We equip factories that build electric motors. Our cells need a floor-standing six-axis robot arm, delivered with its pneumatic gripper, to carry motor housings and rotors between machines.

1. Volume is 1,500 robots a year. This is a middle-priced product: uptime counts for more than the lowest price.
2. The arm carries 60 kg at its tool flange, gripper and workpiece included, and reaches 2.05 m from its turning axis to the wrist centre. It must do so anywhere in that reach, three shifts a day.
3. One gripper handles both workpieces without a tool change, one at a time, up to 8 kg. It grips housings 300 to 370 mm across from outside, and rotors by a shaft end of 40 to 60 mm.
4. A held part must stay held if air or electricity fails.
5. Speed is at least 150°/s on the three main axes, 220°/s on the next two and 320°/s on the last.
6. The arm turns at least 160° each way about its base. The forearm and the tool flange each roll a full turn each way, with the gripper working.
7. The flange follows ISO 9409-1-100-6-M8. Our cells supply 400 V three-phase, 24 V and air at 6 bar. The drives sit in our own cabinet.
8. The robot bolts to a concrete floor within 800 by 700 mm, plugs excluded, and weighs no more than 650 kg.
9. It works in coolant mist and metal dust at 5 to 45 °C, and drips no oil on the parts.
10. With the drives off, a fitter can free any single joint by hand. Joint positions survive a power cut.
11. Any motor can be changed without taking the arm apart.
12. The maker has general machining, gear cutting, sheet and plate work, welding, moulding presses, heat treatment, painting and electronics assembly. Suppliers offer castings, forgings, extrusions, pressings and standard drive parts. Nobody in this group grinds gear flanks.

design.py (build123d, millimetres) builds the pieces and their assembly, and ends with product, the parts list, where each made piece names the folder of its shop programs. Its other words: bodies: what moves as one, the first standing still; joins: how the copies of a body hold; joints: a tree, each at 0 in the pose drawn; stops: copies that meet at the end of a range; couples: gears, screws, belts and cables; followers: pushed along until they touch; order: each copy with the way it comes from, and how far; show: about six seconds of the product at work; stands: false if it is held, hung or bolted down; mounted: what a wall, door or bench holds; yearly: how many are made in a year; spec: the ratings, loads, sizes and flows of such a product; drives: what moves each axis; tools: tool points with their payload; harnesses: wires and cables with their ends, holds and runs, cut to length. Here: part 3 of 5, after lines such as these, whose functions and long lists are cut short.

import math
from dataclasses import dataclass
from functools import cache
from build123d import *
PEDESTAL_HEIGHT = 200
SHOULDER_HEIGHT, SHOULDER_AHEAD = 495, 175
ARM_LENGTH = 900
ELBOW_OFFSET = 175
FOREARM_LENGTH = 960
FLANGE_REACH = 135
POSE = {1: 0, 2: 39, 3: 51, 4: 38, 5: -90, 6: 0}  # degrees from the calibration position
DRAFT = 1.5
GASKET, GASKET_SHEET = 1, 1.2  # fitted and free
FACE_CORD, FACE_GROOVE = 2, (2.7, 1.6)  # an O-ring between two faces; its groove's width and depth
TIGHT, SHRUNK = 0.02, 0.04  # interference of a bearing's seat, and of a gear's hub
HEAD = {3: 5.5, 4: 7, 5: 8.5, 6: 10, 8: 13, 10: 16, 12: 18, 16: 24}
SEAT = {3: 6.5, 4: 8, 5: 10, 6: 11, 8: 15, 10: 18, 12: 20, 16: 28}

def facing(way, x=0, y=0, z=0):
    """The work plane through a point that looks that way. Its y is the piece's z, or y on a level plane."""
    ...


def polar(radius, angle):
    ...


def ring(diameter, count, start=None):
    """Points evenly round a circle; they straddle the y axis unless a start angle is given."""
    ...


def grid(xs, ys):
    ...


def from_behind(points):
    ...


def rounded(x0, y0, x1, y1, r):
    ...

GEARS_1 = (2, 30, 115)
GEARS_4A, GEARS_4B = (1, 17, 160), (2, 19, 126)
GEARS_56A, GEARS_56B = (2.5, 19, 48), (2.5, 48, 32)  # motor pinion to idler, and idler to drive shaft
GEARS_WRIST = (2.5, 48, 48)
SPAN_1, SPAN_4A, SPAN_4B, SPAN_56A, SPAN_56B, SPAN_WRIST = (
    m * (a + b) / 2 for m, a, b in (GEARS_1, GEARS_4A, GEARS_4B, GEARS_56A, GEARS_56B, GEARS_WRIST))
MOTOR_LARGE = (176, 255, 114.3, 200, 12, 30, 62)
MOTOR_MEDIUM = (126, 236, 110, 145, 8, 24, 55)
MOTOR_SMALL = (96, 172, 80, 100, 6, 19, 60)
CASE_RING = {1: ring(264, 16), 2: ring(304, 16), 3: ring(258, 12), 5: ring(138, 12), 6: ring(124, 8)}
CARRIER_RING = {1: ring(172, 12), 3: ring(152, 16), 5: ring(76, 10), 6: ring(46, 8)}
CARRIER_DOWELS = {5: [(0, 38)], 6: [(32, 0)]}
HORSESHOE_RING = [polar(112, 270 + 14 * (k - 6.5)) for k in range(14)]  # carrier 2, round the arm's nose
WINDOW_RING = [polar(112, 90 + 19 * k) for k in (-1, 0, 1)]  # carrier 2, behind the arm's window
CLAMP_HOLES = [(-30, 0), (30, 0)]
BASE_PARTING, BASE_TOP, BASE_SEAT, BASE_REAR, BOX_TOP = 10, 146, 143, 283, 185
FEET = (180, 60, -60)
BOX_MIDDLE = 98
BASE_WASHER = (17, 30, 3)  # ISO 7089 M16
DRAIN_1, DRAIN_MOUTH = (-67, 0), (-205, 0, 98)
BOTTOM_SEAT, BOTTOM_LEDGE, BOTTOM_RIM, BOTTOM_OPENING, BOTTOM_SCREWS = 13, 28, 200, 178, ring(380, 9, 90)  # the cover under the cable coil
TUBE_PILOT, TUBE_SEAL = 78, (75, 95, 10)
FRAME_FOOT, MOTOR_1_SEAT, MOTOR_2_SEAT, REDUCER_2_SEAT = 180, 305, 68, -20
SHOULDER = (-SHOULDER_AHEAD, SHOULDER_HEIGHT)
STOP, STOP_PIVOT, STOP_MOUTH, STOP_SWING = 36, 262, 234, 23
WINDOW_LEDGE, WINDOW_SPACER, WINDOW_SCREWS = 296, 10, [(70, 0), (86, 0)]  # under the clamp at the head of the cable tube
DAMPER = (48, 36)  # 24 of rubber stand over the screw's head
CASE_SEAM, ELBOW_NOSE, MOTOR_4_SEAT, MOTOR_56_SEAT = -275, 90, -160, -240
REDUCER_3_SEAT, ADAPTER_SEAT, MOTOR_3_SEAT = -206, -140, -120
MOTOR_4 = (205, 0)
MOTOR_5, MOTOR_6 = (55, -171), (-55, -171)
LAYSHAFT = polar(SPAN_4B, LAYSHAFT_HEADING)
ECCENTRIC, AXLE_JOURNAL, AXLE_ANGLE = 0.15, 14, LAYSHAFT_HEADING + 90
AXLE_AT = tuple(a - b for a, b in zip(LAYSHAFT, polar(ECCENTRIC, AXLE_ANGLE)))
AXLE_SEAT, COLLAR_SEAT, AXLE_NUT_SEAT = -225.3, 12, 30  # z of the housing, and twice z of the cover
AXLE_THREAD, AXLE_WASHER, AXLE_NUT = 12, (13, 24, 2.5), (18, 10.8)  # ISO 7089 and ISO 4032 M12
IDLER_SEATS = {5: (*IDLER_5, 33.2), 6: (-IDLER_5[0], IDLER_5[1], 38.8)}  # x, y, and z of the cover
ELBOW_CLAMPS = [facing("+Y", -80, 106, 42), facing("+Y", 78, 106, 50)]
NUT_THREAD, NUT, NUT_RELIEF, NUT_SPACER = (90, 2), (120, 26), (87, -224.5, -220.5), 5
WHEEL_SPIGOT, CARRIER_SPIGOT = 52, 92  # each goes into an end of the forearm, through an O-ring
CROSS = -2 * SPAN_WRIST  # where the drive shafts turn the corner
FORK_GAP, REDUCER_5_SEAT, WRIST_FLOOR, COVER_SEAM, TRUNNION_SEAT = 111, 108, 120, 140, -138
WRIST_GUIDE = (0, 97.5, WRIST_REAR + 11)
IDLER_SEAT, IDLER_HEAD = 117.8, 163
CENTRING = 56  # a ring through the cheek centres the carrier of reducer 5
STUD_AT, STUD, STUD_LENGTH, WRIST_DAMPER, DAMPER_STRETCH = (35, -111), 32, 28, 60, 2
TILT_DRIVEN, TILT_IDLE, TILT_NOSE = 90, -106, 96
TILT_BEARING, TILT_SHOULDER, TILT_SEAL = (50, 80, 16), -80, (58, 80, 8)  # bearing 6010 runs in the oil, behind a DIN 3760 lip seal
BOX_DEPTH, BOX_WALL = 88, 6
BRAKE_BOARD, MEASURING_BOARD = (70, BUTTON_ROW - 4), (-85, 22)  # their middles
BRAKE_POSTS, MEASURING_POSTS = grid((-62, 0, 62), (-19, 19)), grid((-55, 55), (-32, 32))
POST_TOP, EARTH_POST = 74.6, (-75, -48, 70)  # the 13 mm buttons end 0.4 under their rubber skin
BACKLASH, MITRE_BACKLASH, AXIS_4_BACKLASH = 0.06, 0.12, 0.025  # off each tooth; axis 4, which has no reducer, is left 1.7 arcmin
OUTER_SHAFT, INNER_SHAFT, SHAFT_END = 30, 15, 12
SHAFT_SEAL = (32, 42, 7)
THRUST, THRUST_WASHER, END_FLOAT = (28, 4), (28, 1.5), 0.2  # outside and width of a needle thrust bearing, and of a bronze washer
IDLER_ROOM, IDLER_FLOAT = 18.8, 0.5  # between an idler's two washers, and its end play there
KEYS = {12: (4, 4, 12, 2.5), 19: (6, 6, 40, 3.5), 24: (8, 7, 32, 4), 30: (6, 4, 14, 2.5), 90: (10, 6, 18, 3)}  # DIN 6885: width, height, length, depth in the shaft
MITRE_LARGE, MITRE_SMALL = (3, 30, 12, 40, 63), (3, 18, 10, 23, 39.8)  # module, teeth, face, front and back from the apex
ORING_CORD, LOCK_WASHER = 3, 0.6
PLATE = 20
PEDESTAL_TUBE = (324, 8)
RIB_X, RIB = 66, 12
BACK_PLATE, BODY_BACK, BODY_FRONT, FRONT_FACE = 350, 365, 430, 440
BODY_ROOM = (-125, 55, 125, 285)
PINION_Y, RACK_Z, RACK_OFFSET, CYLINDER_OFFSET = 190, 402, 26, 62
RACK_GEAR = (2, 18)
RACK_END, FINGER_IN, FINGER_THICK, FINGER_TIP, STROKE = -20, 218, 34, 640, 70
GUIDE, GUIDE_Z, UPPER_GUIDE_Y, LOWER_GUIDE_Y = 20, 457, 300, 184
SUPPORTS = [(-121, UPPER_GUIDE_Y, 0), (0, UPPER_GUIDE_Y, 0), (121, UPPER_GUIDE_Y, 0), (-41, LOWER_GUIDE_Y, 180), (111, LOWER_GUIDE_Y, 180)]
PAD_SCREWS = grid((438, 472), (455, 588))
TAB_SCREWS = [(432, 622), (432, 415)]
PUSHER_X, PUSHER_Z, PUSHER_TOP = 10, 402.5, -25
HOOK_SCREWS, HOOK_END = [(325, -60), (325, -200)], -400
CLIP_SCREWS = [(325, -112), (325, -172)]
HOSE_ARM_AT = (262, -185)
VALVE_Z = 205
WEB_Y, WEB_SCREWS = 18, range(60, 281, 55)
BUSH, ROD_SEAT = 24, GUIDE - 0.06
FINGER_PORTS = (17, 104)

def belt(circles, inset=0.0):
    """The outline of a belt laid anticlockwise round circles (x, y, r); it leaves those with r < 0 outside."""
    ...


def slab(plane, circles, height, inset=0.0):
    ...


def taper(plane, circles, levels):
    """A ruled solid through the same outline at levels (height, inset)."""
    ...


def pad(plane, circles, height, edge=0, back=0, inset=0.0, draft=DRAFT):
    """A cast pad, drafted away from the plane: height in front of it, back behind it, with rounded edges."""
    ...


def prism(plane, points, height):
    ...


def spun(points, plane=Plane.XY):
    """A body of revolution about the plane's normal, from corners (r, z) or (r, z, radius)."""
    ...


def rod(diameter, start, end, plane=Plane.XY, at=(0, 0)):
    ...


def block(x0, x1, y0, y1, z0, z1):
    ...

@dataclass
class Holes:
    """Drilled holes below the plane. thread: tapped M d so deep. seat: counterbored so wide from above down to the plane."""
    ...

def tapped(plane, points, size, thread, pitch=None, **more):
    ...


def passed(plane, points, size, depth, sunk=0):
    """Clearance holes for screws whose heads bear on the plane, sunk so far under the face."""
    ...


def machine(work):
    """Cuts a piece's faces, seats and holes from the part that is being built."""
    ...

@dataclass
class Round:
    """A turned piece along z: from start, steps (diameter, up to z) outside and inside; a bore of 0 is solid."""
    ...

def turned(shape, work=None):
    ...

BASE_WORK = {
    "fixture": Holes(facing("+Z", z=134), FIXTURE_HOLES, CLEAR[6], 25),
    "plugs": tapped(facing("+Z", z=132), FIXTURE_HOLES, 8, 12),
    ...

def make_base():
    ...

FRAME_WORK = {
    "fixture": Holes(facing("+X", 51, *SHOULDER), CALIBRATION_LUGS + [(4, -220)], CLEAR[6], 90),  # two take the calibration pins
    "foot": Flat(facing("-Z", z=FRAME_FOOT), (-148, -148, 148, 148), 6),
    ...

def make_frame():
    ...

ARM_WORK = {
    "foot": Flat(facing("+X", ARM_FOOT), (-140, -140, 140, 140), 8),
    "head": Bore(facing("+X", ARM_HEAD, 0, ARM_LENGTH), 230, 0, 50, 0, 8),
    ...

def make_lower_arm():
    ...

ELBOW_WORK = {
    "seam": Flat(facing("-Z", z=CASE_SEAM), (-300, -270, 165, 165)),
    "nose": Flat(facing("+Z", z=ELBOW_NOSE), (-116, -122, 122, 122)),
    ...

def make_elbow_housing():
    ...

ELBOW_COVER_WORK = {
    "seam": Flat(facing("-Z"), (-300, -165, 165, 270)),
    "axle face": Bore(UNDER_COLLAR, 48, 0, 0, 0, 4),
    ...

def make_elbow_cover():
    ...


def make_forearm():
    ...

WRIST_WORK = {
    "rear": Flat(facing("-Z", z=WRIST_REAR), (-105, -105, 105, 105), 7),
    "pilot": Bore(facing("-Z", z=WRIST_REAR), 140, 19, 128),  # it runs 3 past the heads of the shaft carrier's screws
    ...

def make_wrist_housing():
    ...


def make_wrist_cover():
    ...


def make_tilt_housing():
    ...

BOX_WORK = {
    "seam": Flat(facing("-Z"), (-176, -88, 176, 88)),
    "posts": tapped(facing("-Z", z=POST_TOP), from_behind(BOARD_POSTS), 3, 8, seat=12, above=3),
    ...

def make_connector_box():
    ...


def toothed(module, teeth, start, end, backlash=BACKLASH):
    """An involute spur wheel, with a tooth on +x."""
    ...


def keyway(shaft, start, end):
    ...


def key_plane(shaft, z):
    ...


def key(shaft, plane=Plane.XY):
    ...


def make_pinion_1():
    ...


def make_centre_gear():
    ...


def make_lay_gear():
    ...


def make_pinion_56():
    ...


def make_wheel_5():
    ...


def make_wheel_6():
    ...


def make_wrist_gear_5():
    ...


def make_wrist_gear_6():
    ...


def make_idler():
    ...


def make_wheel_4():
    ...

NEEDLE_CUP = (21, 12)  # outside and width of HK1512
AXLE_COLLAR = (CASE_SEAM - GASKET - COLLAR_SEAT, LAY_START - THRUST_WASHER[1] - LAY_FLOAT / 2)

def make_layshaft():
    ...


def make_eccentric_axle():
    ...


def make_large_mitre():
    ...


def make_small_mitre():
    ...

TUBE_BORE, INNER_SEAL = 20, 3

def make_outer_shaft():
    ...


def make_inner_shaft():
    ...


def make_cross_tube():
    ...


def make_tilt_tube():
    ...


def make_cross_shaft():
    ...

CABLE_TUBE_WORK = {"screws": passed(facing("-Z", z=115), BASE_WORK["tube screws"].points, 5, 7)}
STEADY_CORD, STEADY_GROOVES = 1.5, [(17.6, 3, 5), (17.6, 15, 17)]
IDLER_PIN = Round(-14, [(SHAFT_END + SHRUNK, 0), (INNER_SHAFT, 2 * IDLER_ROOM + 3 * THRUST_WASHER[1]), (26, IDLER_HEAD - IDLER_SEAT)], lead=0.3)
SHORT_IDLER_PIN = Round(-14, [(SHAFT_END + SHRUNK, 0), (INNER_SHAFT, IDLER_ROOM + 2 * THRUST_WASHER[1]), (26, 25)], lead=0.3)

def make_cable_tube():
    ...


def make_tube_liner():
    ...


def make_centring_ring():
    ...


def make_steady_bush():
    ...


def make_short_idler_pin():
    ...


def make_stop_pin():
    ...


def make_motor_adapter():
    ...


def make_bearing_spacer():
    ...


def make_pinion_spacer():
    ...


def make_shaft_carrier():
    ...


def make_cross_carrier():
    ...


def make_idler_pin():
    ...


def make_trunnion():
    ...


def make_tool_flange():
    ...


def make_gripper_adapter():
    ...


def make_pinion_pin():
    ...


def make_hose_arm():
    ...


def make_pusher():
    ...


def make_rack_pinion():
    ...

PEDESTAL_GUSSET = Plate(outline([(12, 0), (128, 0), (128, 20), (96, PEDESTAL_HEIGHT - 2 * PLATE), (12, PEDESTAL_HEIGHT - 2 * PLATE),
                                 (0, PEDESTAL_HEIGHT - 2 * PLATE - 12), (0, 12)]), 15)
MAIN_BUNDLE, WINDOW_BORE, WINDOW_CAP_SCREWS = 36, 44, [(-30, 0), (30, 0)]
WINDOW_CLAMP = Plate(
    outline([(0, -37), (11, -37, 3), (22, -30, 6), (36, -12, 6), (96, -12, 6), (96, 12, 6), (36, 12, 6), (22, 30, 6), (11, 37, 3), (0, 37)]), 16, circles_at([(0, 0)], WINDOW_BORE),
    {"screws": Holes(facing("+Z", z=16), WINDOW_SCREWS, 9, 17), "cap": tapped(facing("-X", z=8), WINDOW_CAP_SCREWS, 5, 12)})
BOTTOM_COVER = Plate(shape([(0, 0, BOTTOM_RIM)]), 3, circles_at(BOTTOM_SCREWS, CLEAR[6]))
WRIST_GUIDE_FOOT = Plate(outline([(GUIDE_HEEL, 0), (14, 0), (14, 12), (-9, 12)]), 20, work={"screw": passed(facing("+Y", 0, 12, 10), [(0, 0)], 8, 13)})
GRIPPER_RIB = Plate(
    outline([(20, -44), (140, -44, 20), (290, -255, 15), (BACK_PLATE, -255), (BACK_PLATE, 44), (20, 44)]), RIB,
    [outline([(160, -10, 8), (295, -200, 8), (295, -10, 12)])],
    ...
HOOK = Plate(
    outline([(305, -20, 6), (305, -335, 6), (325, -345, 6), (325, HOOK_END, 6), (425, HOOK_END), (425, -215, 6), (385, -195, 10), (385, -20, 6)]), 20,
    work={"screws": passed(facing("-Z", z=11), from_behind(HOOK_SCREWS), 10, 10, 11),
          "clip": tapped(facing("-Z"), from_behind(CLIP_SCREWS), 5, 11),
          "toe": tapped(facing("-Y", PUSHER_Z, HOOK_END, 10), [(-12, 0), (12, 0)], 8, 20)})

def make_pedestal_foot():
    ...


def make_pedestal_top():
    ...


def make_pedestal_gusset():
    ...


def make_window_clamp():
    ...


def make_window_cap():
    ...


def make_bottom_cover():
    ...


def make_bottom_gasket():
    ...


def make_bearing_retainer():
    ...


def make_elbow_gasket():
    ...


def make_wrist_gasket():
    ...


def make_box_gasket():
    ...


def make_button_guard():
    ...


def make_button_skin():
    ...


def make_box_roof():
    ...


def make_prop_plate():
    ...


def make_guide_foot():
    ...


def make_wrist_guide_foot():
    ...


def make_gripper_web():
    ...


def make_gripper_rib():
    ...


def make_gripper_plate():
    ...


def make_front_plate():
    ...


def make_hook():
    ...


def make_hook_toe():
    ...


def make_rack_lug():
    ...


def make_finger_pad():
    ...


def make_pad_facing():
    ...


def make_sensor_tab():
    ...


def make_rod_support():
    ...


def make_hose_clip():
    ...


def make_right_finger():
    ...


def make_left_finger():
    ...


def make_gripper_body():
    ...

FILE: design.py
# ================================================================ sawn and bent pieces
def make_pedestal_tube():
    with BuildPart() as tube:
        with BuildSketch():
            Circle(PEDESTAL_TUBE[0] / 2)
            Circle(PEDESTAL_TUBE[0] / 2 - PEDESTAL_TUBE[1], mode=Mode.SUBTRACT)
        extrude(amount=PEDESTAL_HEIGHT - 2 * PLATE)
    return tube.part


UPPER_GUIDE, LOWER_GUIDE = (Round(start, [(GUIDE, 276)], lead=1) for start in (-276, -58))


def make_upper_guide():
    return turned(UPPER_GUIDE)


def make_lower_guide():
    return turned(LOWER_GUIDE)


RACK_PITCH_LINE = RACK_OFFSET - RACK_GEAR[0] * RACK_GEAR[1] / 2
RACK_GAPS = [math.pi * RACK_GEAR[0] * (k + 0.5) for k in range(-2, 14)]
RACK_WORK = {way: tapped(facing(way, x), [(0, 0)], 8, 15) for way, x in (("-X", RACK_END), ("+X", FINGER_IN))}

def make_rack():
    module, slope = RACK_GEAR[0], math.tan(math.radians(20))
    half = math.pi * module / 4 + BACKLASH / 2
    with BuildPart() as rack:
        add(rod(GUIDE, RACK_END, FINGER_IN, facing("+X")))
        with BuildSketch():
            with Locations([(x, RACK_PITCH_LINE) for x in RACK_GAPS]):
                Polygon(*[(side * (half + up * slope), up) for side, up in ((-1, -1.25 * module), (1, -1.25 * module), (1, 1.1 * module), (-1, 1.1 * module))], align=None)
        extrude(amount=GUIDE, both=True, mode=Mode.SUBTRACT)
        machine(RACK_WORK)
    return rack.part


GUIDE_WIRE, GUIDE_ARM, GUIDE_EYE, GUIDE_WRAP = 12, 192, 30, 300
ELBOW_GUIDE_ARM = 100  # any longer, and the lower arm would strike its ring before axis 3 is folded back


def ringed_rod(arm):
    with BuildPart() as guide:
        with BuildLine():
            Line((0, 0), (arm, 0))
            JernArc((arm, 0), (1, 0), GUIDE_EYE, GUIDE_WRAP)
        with BuildSketch(Plane.YZ):
            Circle(GUIDE_WIRE / 2)
        sweep()
    return guide.part


def make_cable_guide():
    return ringed_rod(GUIDE_ARM)


def make_elbow_guide():
    return ringed_rod(ELBOW_GUIDE_ARM)


# ================================================================ boards
BOARD = 1.6
BRAKE_AMPS = {1: 0.75, 2: 0.95, 3: 0.75, 4: 0.5, 5: 0.5, 6: 0.5}
BRAKE_BOARD_SIZE, MEASURING_BOARD_SIZE = (134, 48), (120, 74)
CELL_HOLDER, CELL_RIVETS = (12, -18), (10.4, 27.4)  # the first pin of the holder for a 2/3 A cell (17 x 33.5), and its rivets from there


def resolver_nets(n):
    return [f"EXC{n}", "GND", f"SIN{n}", "MID", f"COS{n}", "MID"]


def board(size, posts):
    with BuildPart() as laminate:
        with BuildSketch():
            Rectangle(*size)
            with Locations(posts):
                Circle(1.6, mode=Mode.SUBTRACT)
        extrude(amount=BOARD)
    return laminate.part


def make_brake_board():
    return board(BRAKE_BOARD_SIZE, BRAKE_POSTS)


def make_measuring_board():
    return board(MEASURING_BOARD_SIZE, MEASURING_POSTS + [(CELL_HOLDER[0] + x, CELL_HOLDER[1]) for x in CELL_RIVETS])


# ================================================================ standard parts
@cache
def make_screw(size, length):
    with BuildPart() as screw:
        add(spun([(0, -length), (size * 0.4, -length), (size / 2, size * 0.1 - length), (size / 2, 0), (HEAD[size] / 2, 0),
                  (HEAD[size] / 2, size * 0.9), (HEAD[size] / 2 - size * 0.1, size), (0, size)]))
        with BuildSketch(Plane.XY.offset(size)):
            RegularPolygon(size * 0.46, 6)
        extrude(amount=-0.55 * size, mode=Mode.SUBTRACT)
    return screw.part


def make_button_screw():
    """ISO 7380 M6 x 12."""
    with BuildPart() as screw:
        add(spun([(0, -12), (2.4, -12), (3, -11.4), (3, 0), (5.25, 0), (5.25, 0.5), (3.6, 3.3, 2.4), (0, 3.3)]))
        with BuildSketch(Plane.XY.offset(3.3)):
            RegularPolygon(2, 6, major_radius=False)
        extrude(amount=-2.1, mode=Mode.SUBTRACT)
    return screw.part


def make_set_screw(size):
    with BuildPart() as screw:
        add(Round(-size, [(size, 0)], lead=0.6).solid())
        with BuildSketch():
            RegularPolygon(size / 4, 6, major_radius=False)
        extrude(amount=-0.4 * size, mode=Mode.SUBTRACT)
    return screw.part


def make_nut(size, flats, height):
    with BuildPart() as nut:
        with BuildSketch():
            RegularPolygon(flats / 2, 6, major_radius=False)
            Circle(size / 2, mode=Mode.SUBTRACT)
        extrude(amount=height)
        add(Round(0, [(flats + 3, height)], lead=1.6).solid(), mode=Mode.INTERSECT)
    return nut.part


def make_sleeve(bore, outside, length):
    return turned(Round(0, [(outside, length)], [(bore, length)], 0.3))


def make_bush(length):
    """A sintered bush is oversize until it is pressed in (ISO 2795)."""
    return make_sleeve(GUIDE + 0.06, BUSH + 0.06, length)


def make_lock_nut():
    """With four slots for a hook spanner, and three set screws that lock it on the thread."""
    outside, width = NUT
    with BuildPart() as nut:
        add(Round(0, [(outside, width - 3), (outside - 8, width)], [(NUT_THREAD[0], width)], 1).solid())
        add([Rot(Z=90 * k) * block(outside / 2 - 4, outside, -5, 5, 0, width) for k in range(4)], mode=Mode.SUBTRACT)
        add([Rot(Z=45 + 120 * k) * rod(8, outside / 2 - 3, outside, facing("+X", z=10)) for k in range(3)], mode=Mode.SUBTRACT)
    return nut.part


def make_inner_seal():
    with BuildPart() as seal:
        a, b = INNER_SHAFT / 2, NEEDLE_CUP[0] / 2 + 0.1
        add(spun([(a - 0.2, 0), (a + 0.5, 0), (a + 1.3, 2), (b - 0.9, 2), (b - 0.9, 0), (b, 0), (b, INNER_SEAL), (a + 0.6, INNER_SEAL), (a - 0.2, 1)]))
    return seal.part


def make_steady_ring():
    with BuildPart() as oring:
        Torus((STEADY_GROOVES[0][0] + TUBE_BORE) / 4, STEADY_CORD / 2)
    return oring.part


def make_limiter():
    return turned(Round(0, [(8, 5), (14, 6)], [(6.3, 6)], 0.2))


def make_inner_ring(bore, outside, width):
    """The tolerance of its bore lies under the nominal size (ISO 492)."""
    return make_sleeve(bore - 0.01, bore + 0.32 * (outside - bore), width)


def make_needle_cup():
    """A drawn cup is oversize until it is pressed in."""
    return make_sleeve(INNER_SHAFT + 0.04, NEEDLE_CUP[0] + 0.05, NEEDLE_CUP[1])


def make_outer_ring(bore, outside, width):
    """With its rolling elements and shields."""
    land, cage = outside - 0.3 * (outside - bore), bore + 0.32 * (outside - bore) + 0.1
    return turned(Round(0, [(outside, width)], [(land, 0.7), (cage, width - 0.7), (land, width)], 0.3))


def make_lock_washer():
    with BuildPart() as washer:
        with BuildSketch():
            Circle(5)
            Circle(2.65, mode=Mode.SUBTRACT)
            with PolarLocations(5, 10):
                Rectangle(2.2, 0.8, mode=Mode.SUBTRACT)
        extrude(amount=LOCK_WASHER)
    return washer.part


def make_lip_seal(bore, outside, width):
    a, b = bore / 2, outside / 2 + 0.15
    with BuildPart() as seal:
        add(spun([(a + 1, 0), (b, 0), (b, width), (b - 2, width), (b - 2, 2), (a + 3, 2), (a + 2, width - 2), (a - 0.3, width - 2), (a - 0.3, width - 4)]))
    return seal.part


def make_oring(spigot):
    with BuildPart() as oring:
        Torus(spigot / 2 - 0.3 * ORING_CORD, ORING_CORD / 2)
    return oring.part


def make_face_ring(bore):
    with BuildPart() as oring:
        Torus((bore + FACE_CORD) / 2, FACE_CORD / 2)
    return oring.part


def face_groove(bore, z=0):
    return rod(bore + 2 * FACE_GROOVE[0], z - FACE_GROOVE[1], z) - rod(bore, z - FACE_GROOVE[1], z)


def make_key(shaft):
    with BuildPart() as feather:
        add(key(shaft))
    return feather.part


def make_window_spacer():  # its neck takes the screw's load through the plastic clamp
    return turned(Round(0, [(14, WINDOW_SPACER), (8.9, WINDOW_SPACER + WINDOW_CLAMP.thickness)], [(6.4, WINDOW_SPACER + WINDOW_CLAMP.thickness)], 0.2))


def make_oil_plug():
    with BuildPart() as plug:
        add(Round(-11, [(16, 0), (22, 4)]).solid())
        with BuildSketch(Plane.XY.offset(4)):
            RegularPolygon(4.6, 6)
        extrude(amount=-7, mode=Mode.SUBTRACT)
    return plug.part


CLAMP_FOOT = 6
SADDLES = {"Base": MAIN_BUNDLE, "Arm": 28, "Elbow": 26, "Motor": 17, "Hose": 12}


def make_clamp(bore):
    """A rubber-lined saddle, open underneath: it goes over the laid cables, which run along y."""
    with BuildPart() as clamp:
        with BuildSketch(Plane.XZ):
            Rectangle(76, CLAMP_FOOT, align=(Align.CENTER, Align.MIN))
            for width, mode in ((bore + 6, Mode.ADD), (bore, Mode.SUBTRACT)):
                SlotCenterToCenter(bore, width, rotation=90, mode=mode)
            Rectangle(76, 2 * bore, align=(Align.CENTER, Align.MAX), mode=Mode.SUBTRACT)
        extrude(amount=11, both=True)
        machine({"screws": passed(facing("+Z", z=CLAMP_FOOT), CLAMP_HOLES, 6, 7)})
    return clamp.part


# ================================================================ rubber mouldings
def buffer(size, height, draft):
    """A rubber block, held by a flanged sleeve on a sunk M6 screw."""
    with BuildPart() as rubber:
        add(pad(Plane.XY, rounded(-size / 2, -size / 2, size / 2, size / 2, 8), height, 2, draft=draft))
        add(spun([(0, 0), (3.8, 0), (3.9, 5.2), (7.2, 5.2), (7.6, height), (0, height)]), mode=Mode.SUBTRACT)
    return rubber.part


def make_damper():
    """Half crushed, it holds the peak torque of its axis."""
    return buffer(*DAMPER, 4)


def make_wrist_damper():
    lean = STUD_LENGTH * math.tan(math.radians(DRAFT))
    mouth, rim = (STUD - DAMPER_STRETCH) / 2, WRIST_DAMPER / 2
    with BuildPart() as rubber:
        add(spun([(mouth - lean, 0), (rim, 0), (rim - lean, STUD_LENGTH, 2), (mouth, STUD_LENGTH, 2)]))
    return rubber.part


def make_bumper():
    """Its top is a low pyramid."""
    with BuildPart() as rubber:
        add(buffer(54, 14, 18))
        add(taper(Plane.XY, rounded(-28, -28, 28, 28, 1), [(0, 0), (9, 0)])
            + Solid.make_loft([Plane.XY.offset(z) * belt(rounded(-half, -half, half, half, 1)) for z, half in ((9, 28), (14, 10))], ruled=True), mode=Mode.INTERSECT)
    return rubber.part


# The cable seal is slit, and is laid round the threaded harness with its slit under the clamp's arm. The cap squeezes the slit shut.
# Two soft lips grip the leads, whose gaps are filled with sealant there, and the flange wipes the tube's liner
SEAL_FLANGE, SEAL_NECK, SEAL_BORE, SEAL_SLIT = (80, 3), WINDOW_BORE + 1, 41, 1  # as moulded
SEAL_LIPS, SEAL_LIP = (4, 12), (3, 3, 1)  # z of each; height, width at the root and at the tip


def make_cable_seal():
    (rim, flange), (height, root, tip), top = SEAL_FLANGE, SEAL_LIP, WINDOW_CLAMP.thickness
    bore, neck = SEAL_BORE / 2, SEAL_NECK / 2
    with BuildPart() as seal:
        add(spun([(bore, -flange, 0.5), (rim / 2, -flange), (rim / 2, 0), (neck, 0), (neck, top, 1), (bore, top, 0.5)]))
        add([spun([(bore, z - root / 2), (bore, z + root / 2), (bore - height, z + tip / 2, 0.5), (bore - height, z - tip / 2, 0.5)]) for z in SEAL_LIPS])
        add(block(0, rim, -SEAL_SLIT / 2, SEAL_SLIT / 2, -flange, top), mode=Mode.SUBTRACT)
    return seal.part


def make_port_cap():
    with BuildPart() as cap:
        add(pad(Plane.XY, rounded(-33, -46, 33, 46, 26), 4, 2, draft=5))
        add(spun([(21, 0), (21.4, -12), (24.6, -12), (25.3, -9), (25.3, 0)]))
    return cap.part


# ================================================================ servo motors: flange on z = 0, shaft toward +z
MOTOR_FLANGE = 14


MOTOR_SOCKETS = {"power": -16, "resolver": 9, "brake": 25}  # along the connection box


def motor_box(motor, on_end=False):
    """The plane of the three sockets' mouths."""
    size, length = motor[:2]
    return facing("-Z", z=-length - 66) if on_end else facing("+Y", 0, size / 2 + 16, 28 - length)


def motor_saddles(motor):
    """Tapped holes in the housing for the harness's saddles."""
    size, length = motor[:2]
    planes = {MOTOR_LARGE: {"side": facing("+Y", -22, size / 2, -92)}, MOTOR_SMALL: {},
              MOTOR_MEDIUM: {"side": Plane(facing("+Y", 0, size / 2, -80).location * Rot(Z=135)), "end": facing("-Z", z=-length)}}[motor]
    return {name: tapped(plane, CLAMP_HOLES, 6, 11) for name, plane in planes.items()}


def make_motor_housing(motor, on_end=False):
    size, length, pilot, circle, screw, shaft, _ = motor
    half, notch = size / 2, circle / math.sqrt(8) - SEAT[screw] / 2 - 1
    with BuildPart() as housing:
        with BuildSketch():
            RectangleRounded(size, size, size / 10)
        extrude(amount=-length)
        fillet(housing.edges().group_by(Axis.Z)[0], 4)
        add([Rot(Z=90 * k) * slab(Plane.XY.offset(-length), rounded(notch, notch, size, size, SEAT[screw] / 2), length - MOTOR_FLANGE) for k in range(4)], mode=Mode.SUBTRACT)
        seams = [55 - length] + [72 - length, -24] * (motor != MOTOR_SMALL)  # of the end cover and the bearing shields
        add([Rot(Z=90 * k) * block(half - 1, half, -half, half, z, z + 1.5) for k in range(4) for z in seams], mode=Mode.SUBTRACT)
        if motor == MOTOR_LARGE:
            add([Rot(Z=90 * k) * block(half - 3, half, side * y - 1.5, side * y + 1.5, -175, -30) for k in range(4) for side in (-1, 1) for y in (20, 26, 32, 38)], mode=Mode.SUBTRACT)
        if motor != MOTOR_SMALL:  # the end cover is bevelled opposite the sockets, with two screws sunk in the bevel
            bevel = size / 6
            add(prism(facing("+X", -half), [(-half, -length), (bevel - half, -length), (-half, bevel - length)], size), mode=Mode.SUBTRACT)
            add([rod(11, -length, bevel - length, at=(side * size / 4, 8 - half)) for side in (-1, 1)], mode=Mode.SUBTRACT)
        add(rod(pilot, 0, 3))
        add(face_groove(pilot // 1 + 4), mode=Mode.SUBTRACT)
        mouths = motor_box(motor, on_end)
        add(slab(mouths.offset(-7), rounded(-33, -18, 33, 18, 6), -30 if on_end else -10))
        add([rod(d, -8, 0, mouths, (x, 0)) for d, x in zip((16 if motor == MOTOR_SMALL else 26, 14, 10), MOTOR_SOCKETS.values())])
        lid, rim = facing("-Z", z=-length), [polar(half - 9, angle + 90 * k) for k in range(4) for angle in (-22, 22)]
        lids = [(lid, rim)] * (motor == MOTOR_SMALL)
        if motor != MOTOR_SMALL:  # raised screw heads
            head = spun([(0, 0), (4, 0), (4, 3, 2), (1.5, 3), (1.5, 1), (0, 1)])
            add([lid.location * Pos(*at) * head for at in (*rim[:6], (0, bevel + 7 - half), *((side * size / 4, 8 - half, -bevel) for side in (-1, 1)))])
        if on_end:  # a round box lies across the end, with a lid on its face
            across = facing("+Y", z=-length - 26)
            add(pad(across, [(0, 0, 29)], 42, 3, 42))
            add(rod(80, 35, 36, across) - rod(54, 35, 36, across), mode=Mode.SUBTRACT)
            lids.append((across.offset(42), ring(40, 4)))
        for plane, points in lids:  # sunk screw heads
            add([rod(8, -2, 0, plane, at) - (rod(7, -2, 0, plane, at) - rod(3, -2, 0, plane, at)) for at in points], mode=Mode.SUBTRACT)
        add([rod(0.76 * size, 30 - length, -MOTOR_FLANGE), rod(53, 8 - length, -MOTOR_FLANGE), rod(shaft + 10.1, -MOTOR_FLANGE, 3)], mode=Mode.SUBTRACT)
        machine({"screws": motor_screws(motor), **motor_saddles(motor)})
    return housing.part


def motor_screws(motor):
    return passed(facing("-Z", z=-MOTOR_FLANGE), ring(motor[3], 4), motor[4], MOTOR_FLANGE)


def make_stator(motor):
    size, length = motor[:2]
    return turned(Round(74 - length, [(0.7 * size, 86 - length), (0.76 * size, -30), (0.7 * size, -18)], [(0.44 * size, -18)]))


def make_brake(motor):
    size, length = motor[:2]
    return turned(Round(36 - length, [(0.76 * size, 58 - length), (0.6 * size, 63 - length), (0.72 * size, 69 - length)], [(motor[5] + 0.1, 69 - length)]))


def make_resolver(motor):
    size, length = motor[:2]
    return turned(Round(12 - length, [(52, 30 - length), (0.76 * size, 34 - length)], [(motor[5] + 0.6, 34 - length)]))


def make_rotor(motor, pinion=None):
    size, length, _, _, _, shaft, reach = motor
    with BuildPart() as rotor:
        add(Round(10 - length, [(shaft, 86 - length), (0.44 * size - 1.2, -30), (shaft + 10, 15), (shaft, reach + 10 * bool(pinion))]).solid())
        if pinion:
            add(toothed(*pinion, reach + 10, reach + 28, AXIS_4_BACKLASH))
        else:
            add(key(shaft, key_plane(shaft, reach - 2 - KEYS[shaft][2] / 2)))
    return rotor.part


# ================================================================ cycloidal reducers: the output faces +z
@dataclass
class Reducer:
    """Pin case, carrier with its two discs, and input gear; pins, lobes and teeth aren't drawn."""
    case: Round
    carrier: Round
    feed: Round
    case_holes: Holes
    carrier_holes: Holes
    face_ring: float = None
    oring: float = -12


REDUCERS = {
    1: Reducer(Round(-42, [(240, 0), (286, 18), (240, 30)], [(212.1, 30)]), Round(-40, [(212, 37)], [(94, -20), (104, -9.8), (94, 37)]),
               Round(-92, [(90, -70), (104, -40.1), (93.9, -19.9), (103, -10)], [(80, -10)]),
               passed(facing("+Z", z=18), CASE_RING[1], 10, 18), tapped(facing("+Z", z=37), CARRIER_RING[1], 12, 19), 148),
    2: Reducer(Round(-30, [(284, 0), (325, 25), (284, 88)], [(250, 88)]), Round(-28, [(249.9, 92), (140, 96)], [(52, 10), (0, 96)]),
               Round(-73, [(51.9, 8)], [(30 - SHRUNK, -24), (0, 8)]),
               passed(facing("+Z", z=25), CASE_RING[2], 12, 25), tapped(facing("+Z", z=92), HORSESHOE_RING + WINDOW_RING, 12, 23)),
    3: Reducer(Round(-44, [(220, 0), (286, 37)], [(190, 37)]), Round(-42, [(189.9, 46), (90, 50)], [(44, -3), (0, 50)]),
               Round(-71, [(43.9, -5)], [(24 - SHRUNK, -29), (0, -5)]),
               passed(facing("+Z", z=26), CASE_RING[3], 10, 26, 11), tapped(facing("+Z", z=46), CARRIER_RING[3], 10, 20)),
    5: Reducer(Round(-48, [(120, 0), (156, 14)], [(42, -45), (96, 14)]), Round(-44.8, [(95.9, 18)], [(42, 14), (CENTRING, 18)]),
               Round(-46, [(41.9, 16)], [(37, -40), (OUTER_SHAFT - TIGHT, 16)]),
               passed(facing("+Z", z=7.5), CASE_RING[5], 6, 7.5, 6.5), tapped(facing("+Z", z=18), CARRIER_RING[5], 6, 14), 86),
    6: Reducer(Round(-30, [(100, 0), (146, 14)], [(80, 14)]), Round(-28, [(79.9, 17), (30, 21)], [(26, -6), (30, 2.1), (0, 21)]),
               Round(MITRE_SMALL[3] - TILT_NOSE, [(SHAFT_END, MITRE_SMALL[4] - TILT_NOSE), (25.9, -5.9), (29, 2)]),
               passed(facing("+Z", z=7.5), CASE_RING[6], 6, 7.5, 6.5), tapped(facing("+Z", z=17), CARRIER_RING[6], 6, 10)),
}


def make_reducer_case(axis):
    unit = REDUCERS[axis]
    r = unit.case.outside[0][0] / 2
    with BuildPart() as case:
        add(unit.case.solid())
        machine({"screws": unit.case_holes})
        if axis == 3:  # pockets and flutes round its rim
            rim, width = unit.case.outside[1]
            add([Rot(Z=15 * (k + 0.5)) * cut for k in range(24)
                 for cut in (block(rim / 2 - 6, rim, -8, 8, 0, 9), rod(8, 9, width, at=(rim / 2 + 2, 0)))], mode=Mode.SUBTRACT)
        floor = r - 0.8 * ORING_CORD
        add(spun([(floor, unit.oring - 2), (r + 1, unit.oring - 2), (r + 1, unit.oring + 2), (floor, unit.oring + 2)]), mode=Mode.SUBTRACT)
    return case.part


def make_reducer_carrier(axis):
    unit = REDUCERS[axis]
    (d, end), start = unit.carrier.outside[0], unit.carrier.start
    with BuildPart() as carrier:
        add(unit.carrier.solid())
        for z in (start + (end - start) * f for f in (0.25, 0.42, 0.59)):  # gaps between its plates and discs
            add(spun([(0.33 * d, z), (d, z), (d, z + 1.5), (0.33 * d, z + 1.5)]), mode=Mode.SUBTRACT)
        if unit.face_ring:
            add(face_groove(unit.face_ring, end), mode=Mode.SUBTRACT)
        machine({"screws": unit.carrier_holes})
        if axis in CARRIER_DOWELS:
            machine({"dowels": Holes(unit.carrier_holes.plane, CARRIER_DOWELS[axis], 8, 11)})
        if axis == 1:
            machine({"oil way": Holes(unit.carrier_holes.plane, from_behind([DRAIN_1]), 8, end - start)})
    return carrier.part


def make_reducer_input(axis):
    feed = REDUCERS[axis].feed
    with BuildPart() as gear:
        add(feed.solid())
        if axis in (1, 6):
            shaft = feed.outside[0][0]
            add(key(shaft, key_plane(shaft, feed.start + 2 + KEYS[shaft][2] / 2)))
        else:
            bore, end = min(step for step in feed.inside if step[0])
            add(keyway(round(bore), feed.start, end), mode=Mode.SUBTRACT)
    return gear.part


# ================================================================ pneumatics and sockets
FINGER_BARREL = Round(8, [(46, BODY_ROOM[2])], [(12.1, 24), (40, 24 + STROKE + 10), (0, BODY_ROOM[2])])
FINGER_BARREL_WORK = {"foot": tapped(facing("+Z", z=BODY_ROOM[2]), [(0, 0)], 8, 13)}
FINGER_PISTON_WORK = {"rod": tapped(facing("-Z", z=RACK_END), [(0, 0)], 8, 13)}


def make_finger_barrel():
    with BuildPart() as barrel:
        add(FINGER_BARREL.solid())
        add([rod(11, 21, 31, facing("-Y", z=z)) for z in FINGER_PORTS])
        machine(FINGER_BARREL_WORK)
    return barrel.part


def make_finger_piston():
    return turned(Round(RACK_END, [(12, 24 + STROKE), (39.9, 24 + STROKE + 10)]), FINGER_PISTON_WORK)


# The pusher's cylinder (bore 63, with side-tapped caps) runs along z from its blind end.
PUSHER_CAPS_WORK = {
    "feet": tapped(facing("-Y", y=-37.5), grid((-16, 16), (17, 148)), 6, 12),
    "ports": tapped(facing("+Y", y=37.5), [(0, 17), (0, 148)], 12, 10),
}


def make_pusher_caps():
    with BuildPart() as caps:
        add([slab(Plane.XY.offset(z), rounded(-37.5, -37.5, 37.5, 37.5, 8), 32) for z in (0, 133)])
        add([rod(8, -5, 170, at=at) for at in grid((-28.25, 28.25), (-28.25, 28.25))])
        add([rod(63, 32, 40), rod(63, 125, 133)])
        add(rod(20.1, 120, 166), mode=Mode.SUBTRACT)
        machine(PUSHER_CAPS_WORK)
    return caps.part


def make_pusher_piston():
    return turned(Round(40 + STROKE, [(62.9, 125), (20, 237), (16, 269)]))


def make_elbow_fitting():
    with BuildPart() as fitting:
        add(Round(-8, [(12, 0), (18, 8), (15, 26)]).solid())
        add(rod(14, 0, 24, facing("+X", z=17)))
    return fitting.part


VALVE_SCREWS = passed(facing("+Y", 0, 8), [(-RIB_X, 0), (RIB_X, 0)], 6, 9)
VALVE_PORTS = {"supply": facing("-Z", 30, 20, -41), "signal": facing("-Z", 0, 20, -41), "out": facing("+X", 58, 24, 18), "in": facing("+X", 58, 24, -18),
               **{f"finger {k}": facing("+Z", x, 24, 41) for k, x in enumerate((-36, -12, 12, 36))}}


def make_valve_block():
    with BuildPart() as valves:
        add([block(-76, 76, 0, 8, -14, 14), block(-52, 52, 0, 38, -35, 35)])
        add([block(x - 18, x + 18, 38, 56, -30, 30) for x in (-24, 24)])
        add([rod(14, -6, 0, port) for port in VALVE_PORTS.values()])
        machine({"screws": VALVE_SCREWS})
    return valves.part


def make_power_socket():
    with BuildPart() as socket:
        add(slab(Plane.XY, rounded(-57, -22, 57, 22, 4), 4))
        add(slab(Plane.XY, rounded(-46, -21, 46, 21, 6), 27))
        add(slab(Plane.XY.offset(-14), rounded(-39, -17, 39, 17, 10), 14))
        add(block(-32, 32, 9, 16, -18, -14))  # earth bar, on the leading PE contact
        add(slab(Plane.XY.offset(10), rounded(-42, -17, 42, 17, 3), 17), mode=Mode.SUBTRACT)
        machine({"screws": passed(facing("+Z", z=4), BOX_WORK["power screws"].points, 4, 4)})
    return socket.part


def make_signal_socket():
    with BuildPart() as socket:
        add(slab(Plane.XY, rounded(-19, -19, 19, 19, 4), 4))
        add(Round(-12, [(22.8, 2), (26, 24)], [(0, 10), (21, 24)]).solid())
        machine({"screws": passed(facing("+Z", z=4), BOX_WORK["signal screws"].points, 4, 4)})
    return socket.part


def make_air_inlet():
    with BuildPart() as inlet:
        add(Round(-20, [(13, -8), (16, 20)]).solid())
        with BuildSketch():
            RegularPolygon(12.7, 6)
        extrude(amount=8)
        add(rod(6, -20, 20), mode=Mode.SUBTRACT)
    return inlet.part


# ================================================================ places
AT_BASE = Pos(0, 0, PEDESTAL_HEIGHT)
AT_FRAME = AT_BASE * Rot(Z=POSE[1])
AT_ARM = AT_FRAME * Pos(0, *SHOULDER) * Rot(X=POSE[2])
AT_ELBOW = AT_ARM * Pos(0, 0, ARM_LENGTH) * Rot(X=90 + POSE[3]) * Pos(0, ELBOW_OFFSET, 0)
AT_FOREARM = AT_ELBOW * Rot(Z=POSE[4])
AT_WRIST = AT_FOREARM * Pos(0, 0, FOREARM_LENGTH)
AT_TILT = AT_WRIST * Rot(X=POSE[5])
AT_TOOL = AT_TILT * Pos(0, 0, FLANGE_REACH) * Rot(Z=POSE[6])


def on(link, way, x=0, y=0, z=0):
    return link * facing(way, x, y, z).location


def up(height):
    return Pos(0, 0, height)


def meshing(gears, wheel_angle, wheel_at, pinion_at):
    """The angle at which a pinion's teeth fall into those of its wheel."""
    line = math.degrees(math.atan2(pinion_at[1] - wheel_at[1], pinion_at[0] - wheel_at[0]))
    return line + 180 + (180 + (line - wheel_angle) * gears[2]) / gears[1]


LAYSHAFT_ANGLE = meshing(GEARS_4B, POSE[4], (0, 0), LAYSHAFT)
AT_LAYSHAFT = AT_ELBOW * Pos(*LAYSHAFT) * Rot(Z=LAYSHAFT_ANGLE)
AT_MOTOR = {1: on(AT_FRAME, "-Z", 0, SPAN_1, MOTOR_1_SEAT) * Rot(Z=90), 2: on(AT_FRAME, "-X", MOTOR_2_SEAT, *SHOULDER) * Rot(Z=90),
            3: on(AT_ELBOW, "-X", MOTOR_3_SEAT, -ELBOW_OFFSET), 4: on(AT_ELBOW, "-Z", *MOTOR_4, MOTOR_4_SEAT),
            5: on(AT_ELBOW, "-Z", *MOTOR_5, MOTOR_56_SEAT) * Rot(Z=180), 6: on(AT_ELBOW, "-Z", *MOTOR_6, MOTOR_56_SEAT) * Rot(Z=180)}
IDLER_ANGLE = {n: meshing(GEARS_56B, POSE[4], (0, 0), at) for n, at in IDLER_SEATS.items()}
ROTOR_ANGLE = {1: 90 - meshing(GEARS_1, 180, (0, 0), (0, SPAN_1)), 2: 0, 3: 0, 4: 180 - meshing(GEARS_4A, LAYSHAFT_ANGLE, LAYSHAFT, MOTOR_4),
               **{n: -meshing(GEARS_56A, IDLER_ANGLE[n], IDLER_SEATS[n], at) for n, at in ((5, MOTOR_5), (6, MOTOR_6))}}
AT_ROTOR = {n: AT_MOTOR[n] * Rot(Z=angle) for n, angle in ROTOR_ANGLE.items()}
AT_REDUCER = {1: on(AT_FRAME, "-Z", z=FRAME_FOOT), 2: on(AT_FRAME, "-X", REDUCER_2_SEAT, *SHOULDER), 3: on(AT_ELBOW, "-X", REDUCER_3_SEAT, -ELBOW_OFFSET),
              5: on(AT_TILT, "+X", TILT_DRIVEN), 6: AT_TILT * up(TILT_NOSE)}
AT_CARRIER = {1: on(AT_BASE, "-Z", z=FRAME_FOOT), 2: on(AT_ARM, "-X", REDUCER_2_SEAT), 3: on(AT_ARM, "-X", REDUCER_3_SEAT, 0, ARM_LENGTH),
              5: on(AT_WRIST, "+X", TILT_DRIVEN), 6: AT_TOOL * up(TILT_NOSE - FLANGE_REACH)}
AT_BOX = on(AT_BASE, "+Y", 0, BASE_REAR + GASKET, BOX_MIDDLE)
AT_ELBOW_COVER = AT_ELBOW * up(CASE_SEAM - GASKET) * Rot(X=180)
AT_WRIST_COVER = on(AT_WRIST, "+X", COVER_SEAM + GASKET) * Rot(Z=90)
AT_ADAPTER = on(AT_ELBOW, "+X", ADAPTER_SEAT, -ELBOW_OFFSET)
AT_SHAFTS = on(AT_WRIST, "-Z", z=CROSS)
AT_CROSS, AT_IDLER, AT_AXIS_5 = (on(AT_WRIST, "+X", z=z) for z in (CROSS, CROSS / 2, 0))
AT_INPUT_6 = AT_TILT * Rot(Z=180 / MITRE_SMALL[1])
AT_AXLE = AT_ELBOW * Pos(*AXLE_AT) * Rot(Z=AXLE_ANGLE)
AT_AXLE_NUT = AT_ELBOW_COVER * ELBOW_COVER_WORK["axle nut"].plane.location
AT_PIN = {n: AT_ELBOW * Pos(x, y, CASE_SEAM - GASKET - z) * Rot(Z=IDLER_ANGLE[n]) for n, (x, y, z) in IDLER_SEATS.items()}
IDLER_FOOT, IDLER_STEP, IDLER_CUP = THRUST_WASHER[1] + IDLER_FLOAT / 2, THRUST_WASHER[1] + IDLER_ROOM, up(6)
AT_IDLERS = [*(AT_IDLER * up(IDLER_SEAT + IDLER_FOOT + k * IDLER_STEP) * Rot(Z=180 / GEARS_WRIST[1]) for k in (0, 1)),
             AT_PIN[5] * up(IDLER_FOOT), AT_PIN[6] * up(IDLER_STEP - IDLER_FLOAT / 2) * Rot(X=180)]
AT_WASHERS = [*(AT_IDLER * up(IDLER_SEAT + z) for z in (0, IDLER_STEP, IDLER_PIN.outside[1][1] - THRUST_WASHER[1])),
              *(pin * up(z) for pin in AT_PIN.values() for z in (0, SHORT_IDLER_PIN.outside[1][1] - THRUST_WASHER[1])),
              *(AT_LAYSHAFT * up(z) for z in (AXLE_COLLAR[1], AXLE_SEAT - THRUST_WASHER[1]))]
AT_GUIDE = AT_ELBOW * ELBOW_WORK["guide"].plane.location
AT_WRIST_GUIDE = AT_WRIST * Pos(*WRIST_GUIDE) * up(-WRIST_GUIDE_FOOT.thickness / 2)
AT_STOP = AT_FRAME * Pos(0, -SHOULDER_AHEAD, STOP_PIVOT)
IN_GROOVE = up(-FACE_GROOVE[1] / 2)
AT_CLAMP = {"base": AT_BASE * BASE_WORK["clamp"].plane.location, "frame": AT_FRAME * FRAME_WORK["clamp"].plane.location * Rot(Z=90),
            **{f"arm {k}": AT_ARM * ARM_WORK[f"clamp {k}"].plane.location for k in (0, 1)},
            **{name: AT_WRIST * WRIST_WORK[f"{name} clamp"].plane.location for name in ("wrist", "cheek")},
            **{f"elbow {k}": AT_ELBOW * plane.location * Rot(Z=90) for k, plane in enumerate(ELBOW_CLAMPS)}}
AT_CLAMP |= {f"motor {n}": AT_MOTOR[n] * motor_saddles(size)[name].plane.location
             for n, size, name in ((1, MOTOR_MEDIUM, "side"), (2, MOTOR_LARGE, "side"), (3, MOTOR_MEDIUM, "end"))}
AT_WINDOW = AT_FRAME * up(WINDOW_LEDGE + WINDOW_SPACER)
AT_EARTH = AT_BASE * BASE_WORK["earth"].plane.location
AT_DAMPERS = [AT_ARM * holes.plane.location for name, holes in ARM_WORK.items() if name.startswith("damper")]
AT_BUMPERS = [AT_BASE * BASE_WORK["bumper"].plane.location, AT_ARM * ARM_WORK["bumper"].plane.location]
AT_JAW = [AT_TOOL * Pos(0, PINION_Y, RACK_Z) * Rot(Z=turn) for turn in (0, 180)]

AT_FINGER_CYLINDER = [on(jaw, "+X", y=-CYLINDER_OFFSET) for jaw in AT_JAW]
AT_LUG = [on(jaw, "-X", RACK_END, -RACK_OFFSET) * Rot(Z=-90) for jaw in AT_JAW]
AT_SUPPORTS = [AT_TOOL * Pos(x, y, FRONT_FACE) * Rot(Z=turn) for x, y, turn in SUPPORTS]
AT_PUSHER = on(AT_TOOL, "-Y", PUSHER_X, PUSHER_TOP, PUSHER_Z)
AT_WEB = on(AT_TOOL, "-Y", y=WEB_Y + RIB / 2)
AT_VALVE = AT_TOOL * Pos(0, 44, VALVE_Z)


def sideways(x):
    """For the gripper's plates that stand across x: their underside lies at x, their top toward -x."""
    return AT_TOOL * Pos(x, 0, 0) * Rot(Y=-90)


AT_CLAMP["gripper"] = sideways(RIB / 2 - RIB_X) * GRIPPER_RIB.work["clamp"].plane.location
AT_FITTINGS = [AT_PUSHER * place * Rot(Z=180) for place in PUSHER_CAPS_WORK["ports"].places()]
AT_FINGER = [sideways(FINGER_IN + FINGER_THICK), sideways(-FINGER_IN)]
AT_PAD = [sideways(FINGER_IN), sideways(-FINGER_IN) * Pos(sum(x for x, y in PAD_SCREWS[:2]), 0) * Rot(Y=180)]
AT_TABS = [sideways(side * FINGER_IN) * Pos(*at) * Rot(Z=turn) * Rot(X=90 - 90 * side)
           for side, turns in ((1, (165, 180)), (-1, (200, 165))) for at, turn in zip(TAB_SCREWS, turns)]
AT_HOOK = sideways(RIB_X + RIB / 2 + HOOK.thickness)
AT_HOSE_ARM = sideways(RIB_X + RIB / 2) * Pos(*HOSE_ARM_AT) * Rot(X=180)
AT_TOE = on(AT_TOOL, "-Y", 0, HOOK_END, PUSHER_Z)
AT_CLIP = AT_HOOK * Pos(CLIP_SCREWS[0][0], (CLIP_SCREWS[0][1] + CLIP_SCREWS[1][1]) / 2) * Rot(X=180)


def screws(link, holes, size, length, lift=0.0):
    """A cap screw in each of these holes, its head lifted off their plane by what it clamps."""
    return [link * place * make_screw(size, length) for place in holes.places(lift)]


if __name__ == "__main__":
    pedestal_foot = make_pedestal_foot()
    pedestal_tube = make_pedestal_tube()
    pedestal_top = make_pedestal_top()
    pedestal_gusset = make_pedestal_gusset()
    base = make_base()
    base_washer = make_sleeve(*BASE_WASHER)
    base_plug = make_set_screw(8)
    bottom_gasket = make_bottom_gasket()
    bottom_cover = make_bottom_cover()
    bottom_screw = make_button_screw()
    cable_tube = make_cable_tube()
    cable_seal = make_cable_seal()
    tube_liner = make_tube_liner()
    cable_tube_o_ring = make_face_ring(TUBE_PILOT)
    box_gasket = make_box_gasket()
    connector_box = make_connector_box()
    box_roof = make_box_roof()
    button_skin = make_button_skin()
    button_guard = make_button_guard()
    prop_plate = make_prop_plate()
    brake_board = make_brake_board()
    measuring_board = make_measuring_board()
    earth_washer = make_lock_washer()
    power_socket = make_power_socket()
    signal_socket = make_signal_socket()
    air_inlet = make_air_inlet()
    frame = make_frame()
    stop_pin = make_stop_pin()
    stop_pivot = make_sleeve(0, 12, 60)
    reducer_1_case = make_reducer_case(1)
    reducer_1_carrier = make_reducer_carrier(1)
    reducer_1_input = make_reducer_input(1)
    carrier_1_o_ring = make_face_ring(REDUCERS[1].face_ring)
    reducer_1_o_ring = make_oring(240)
    reducer_2_case = make_reducer_case(2)
    reducer_2_carrier = make_reducer_carrier(2)
    reducer_2_input = make_reducer_input(2)
    reducer_2_o_ring = make_oring(284)
    reducer_3_case = make_reducer_case(3)
    reducer_3_carrier = make_reducer_carrier(3)
    reducer_3_input = make_reducer_input(3)
    reducer_3_o_ring = make_oring(220)
    reducer_5_case = make_reducer_case(5)
    reducer_5_carrier = make_reducer_carrier(5)
    reducer_5_input = make_reducer_input(5)
    carrier_5_o_ring = make_face_ring(86)
    reducer_5_o_ring = make_oring(120)
    reducer_6_case = make_reducer_case(6)
    reducer_6_carrier = make_reducer_carrier(6)
    reducer_6_input = make_reducer_input(6)
    reducer_6_o_ring = make_oring(100)
    centre_gear = make_centre_gear()
    axis_1_pinion = make_pinion_1()
    large_motor_housing = make_motor_housing(MOTOR_LARGE)
    large_motor_rotor = make_rotor(MOTOR_LARGE)
    large_motor_stator = make_stator(MOTOR_LARGE)
    large_motor_brake = make_brake(MOTOR_LARGE)
    large_motor_resolver = make_resolver(MOTOR_LARGE)
    large_motor_o_ring = make_face_ring(118)
    medium_motor_housing = make_motor_housing(MOTOR_MEDIUM)
    medium_motor_rotor = make_rotor(MOTOR_MEDIUM)
    medium_motor_stator = make_stator(MOTOR_MEDIUM)
    medium_motor_brake = make_brake(MOTOR_MEDIUM)
    medium_motor_resolver = make_resolver(MOTOR_MEDIUM)
    medium_motor_o_ring = make_face_ring(114)
    motor_4_housing = make_motor_housing(MOTOR_SMALL, True)
    motor_4_rotor = make_rotor(MOTOR_SMALL, GEARS_4A[:2])
    small_motor_housing = make_motor_housing(MOTOR_SMALL)
    small_motor_rotor = make_rotor(MOTOR_SMALL)
    small_motor_stator = make_stator(MOTOR_SMALL)
    small_motor_brake = make_brake(MOTOR_SMALL)
    small_motor_resolver = make_resolver(MOTOR_SMALL)
    small_motor_o_ring = make_face_ring(84)
    lower_arm = make_lower_arm()
    damper = make_damper()
    bumper = make_bumper()
    damper_sleeve = make_limiter()
    damper_screw = make_screw(6, 16)
    port_cap = make_port_cap()
    elbow_housing = make_elbow_housing()
    motor_adapter = make_motor_adapter()
    adapter_o_ring = make_face_ring(180)
    elbow_gasket = make_elbow_gasket()
    elbow_cover = make_elbow_cover()
    dowel = make_sleeve(0, 8, 20)
    guide_foot = make_guide_foot()
    wrist_guide_foot = make_wrist_guide_foot()
    cable_guide = make_cable_guide()
    elbow_guide = make_elbow_guide()
    oil_plug = make_oil_plug()
    forearm = make_forearm()
    front_bearing_inner_ring = make_inner_ring(100, 150, 32)
    front_bearing_outer_ring = make_outer_ring(100, 150, 32)
    rear_bearing_inner_ring = make_inner_ring(90, 140, 32)
    rear_bearing_outer_ring = make_outer_ring(90, 140, 32)
    forearm_seal = make_lip_seal(160, 190, 15)
    cable_tube_seal = make_lip_seal(*TUBE_SEAL)
    shaft_seal = make_lip_seal(*SHAFT_SEAL)
    inner_shaft_seal = make_inner_seal()
    wheel_o_ring = make_face_ring(WHEEL_SPIGOT)
    shaft_carrier_o_ring = make_face_ring(CARRIER_SPIGOT)
    lock_nut = make_lock_nut()
    eccentric_axle = make_eccentric_axle()
    axle_o_ring = make_face_ring(AXLE_JOURNAL)
    axle_washer = make_sleeve(*AXLE_WASHER)
    axle_nut = make_nut(AXLE_THREAD, *AXLE_NUT)
    bearing_spacer = make_bearing_spacer()
    axis_4_wheel = make_wheel_4()
    layshaft = make_layshaft()
    lay_gear = make_lay_gear()
    wrist_motor_pinion = make_pinion_56()
    pinion_spacer = make_pinion_spacer()
    axis_5_wheel = make_wheel_5()
    axis_6_wheel = make_wheel_6()
    outer_shaft = make_outer_shaft()
    inner_shaft = make_inner_shaft()
    cross_tube = make_cross_tube()
    tilt_tube = make_tilt_tube()
    cross_shaft = make_cross_shaft()
    thin_key = make_key(OUTER_SHAFT)
    key_part = make_key(SHAFT_END)
    needle_cup = make_needle_cup()
    thrust_bearing = make_sleeve(INNER_SHAFT + 0.1, *THRUST)
    thrust_washer = make_sleeve(INNER_SHAFT + 0.1, *THRUST_WASHER)
    steady_bush = make_steady_bush()
    steady_o_ring = make_steady_ring()
    large_mitre_gear = make_large_mitre()
    small_mitre_gear = make_small_mitre()
    shaft_carrier = make_shaft_carrier()
    bearing_retainer = make_bearing_retainer()
    cross_carrier = make_cross_carrier()
    shaft_bearing_inner_ring = make_inner_ring(30, 47, 9)
    shaft_bearing_outer_ring = make_outer_ring(30, 47, 9)
    wrist_housing = make_wrist_housing()
    wrist_o_ring = make_face_ring(140)
    axis_5_wrist_gear = make_wrist_gear_5()
    axis_6_wrist_gear = make_wrist_gear_6()
    idler_gear = make_idler()
    idler_pin = make_idler_pin()
    short_idler_pin = make_short_idler_pin()
    centring_ring = make_centring_ring()
    wrist_gasket = make_wrist_gasket()
    wrist_cover = make_wrist_cover()
    wrist_damper = make_wrist_damper()
    tilt_housing = make_tilt_housing()
    tilt_bearing_inner_ring = make_inner_ring(*TILT_BEARING)
    tilt_bearing_outer_ring = make_outer_ring(*TILT_BEARING)
    tilt_seal = make_lip_seal(*TILT_SEAL)
    trunnion = make_trunnion()
    tool_flange = make_tool_flange()
    window_clamp = make_window_clamp()
    window_cap = make_window_cap()
    window_spacer = make_window_spacer()
    base_clamp = make_clamp(SADDLES["Base"])
    arm_clamp = make_clamp(SADDLES["Arm"])
    elbow_clamp = make_clamp(SADDLES["Elbow"])
    motor_clamp = make_clamp(SADDLES["Motor"])
    hose_clamp = make_clamp(SADDLES["Hose"])
    clamp_screw = make_screw(6, 16)
    gripper_adapter = make_gripper_adapter()
    gripper_rib = make_gripper_rib()
    gripper_web = make_gripper_web()
    gripper_plate = make_gripper_plate()
    gripper_body = make_gripper_body()
    front_plate = make_front_plate()
    pinion_pin = make_pinion_pin()
    rack_pinion = make_rack_pinion()
    rack = make_rack()
    rack_bush = make_bush(18)
    finger_cylinder = make_finger_barrel()
    finger_piston = make_finger_piston()
    rack_lug = make_rack_lug()
    rod_support = make_rod_support()
    support_dowel = make_sleeve(0, 4, 12)
    upper_guide_rod = make_upper_guide()
    lower_guide_rod = make_lower_guide()
    right_finger = make_right_finger()
    left_finger = make_left_finger()
    guide_bush = make_bush(FINGER_THICK)
    finger_pad = make_finger_pad()
    pad_facing = make_pad_facing()
    sensor_tab = make_sensor_tab()
    tab_screw = make_screw(5, 12)
    pusher_cylinder = make_pusher_caps()
    pusher_barrel = make_sleeve(63, 70, 101)
    pusher_piston = make_pusher_piston()
    pusher = make_pusher()
    elbow_fitting = make_elbow_fitting()
    hook = make_hook()
    hook_toe = make_hook_toe()
    hose_clip = make_hose_clip()
    hose_arm = make_hose_arm()
    valve_block = make_valve_block()

    assembly = Compound(children=[
        up(0) * pedestal_foot,  # Pedestal foot-1
        up(PLATE) * pedestal_tube,  # Pedestal tube-1
        up(PEDESTAL_HEIGHT - PLATE) * pedestal_top,  # Pedestal top-1
        *[Rot(Z=90 + foot) * Pos(PEDESTAL_TUBE[0] / 2, PEDESTAL_GUSSET.thickness / 2, PLATE) * Rot(X=90) * pedestal_gusset for foot in FEET],  # Pedestal gusset
        AT_BASE * base,  # Base-1
        *[AT_BASE * place * base_washer for place in BASE_WORK["bolts"].places()],  # Base washer
        *screws(AT_BASE, BASE_WORK["bolts"], 16, 60, BASE_WASHER[2]),  # Base bolt
        *[AT_BASE * place * base_plug for place in BASE_WORK["plugs"].places(-1.5)],  # Base plug
        on(AT_BASE, "-Z", z=BOTTOM_SEAT) * bottom_gasket,  # Bottom gasket-1
        on(AT_BASE, "-Z", z=BOTTOM_SEAT - GASKET) * bottom_cover,  # Bottom cover-1
        *[AT_BASE * place * bottom_screw for place in BASE_WORK["cover"].places(GASKET + BOTTOM_COVER.thickness)],  # Bottom screw
        AT_BASE * cable_tube,  # Cable tube-1
        AT_BASE * tube_liner,  # Tube liner-1
        *screws(AT_BASE, CABLE_TUBE_WORK["screws"], 5, 16),  # Cable tube screw
        AT_BASE * BASE_WORK["tube O-ring"].plane.location * IN_GROOVE * cable_tube_o_ring,  # Cable tube O-ring-1
        AT_BOX * up(-GASKET) * box_gasket,  # Box gasket-1
        AT_BOX * connector_box,  # Connector box-1
        *screws(AT_BOX, BOX_WORK["screws"], 6, 80),  # Box screw
        AT_BOX * BOX_WORK["roof"].plane.location * box_roof,  # Box roof-1
        AT_BOX * up(BOX_DEPTH) * button_skin,  # Button skin-1
        AT_BOX * up(BOX_DEPTH + GASKET) * button_guard,  # Button guard-1
        AT_BOX * up(BOX_DEPTH) * prop_plate,  # Prop plate-1
        AT_BOX * Pos(*BRAKE_BOARD, POST_TOP - BOARD) * brake_board,  # Brake board-1
        on(AT_BOX, "-Z", *MEASURING_BOARD, POST_TOP) * measuring_board,  # Measuring board-1
        *screws(AT_BOX, BOX_WORK["posts"], 3, 8, BOARD),  # Board screw
        on(AT_BOX, "-Z", *EARTH_POST) * earth_washer,  # Earth washer-1
        AT_EARTH * earth_washer,  # Earth washer-2
        *screws(AT_BOX, BOX_WORK["earth"], 5, 10, LOCK_WASHER),  # Earth screw
        *screws(AT_BASE, BASE_WORK["earth"], 5, 10, LOCK_WASHER),  # Earth screw
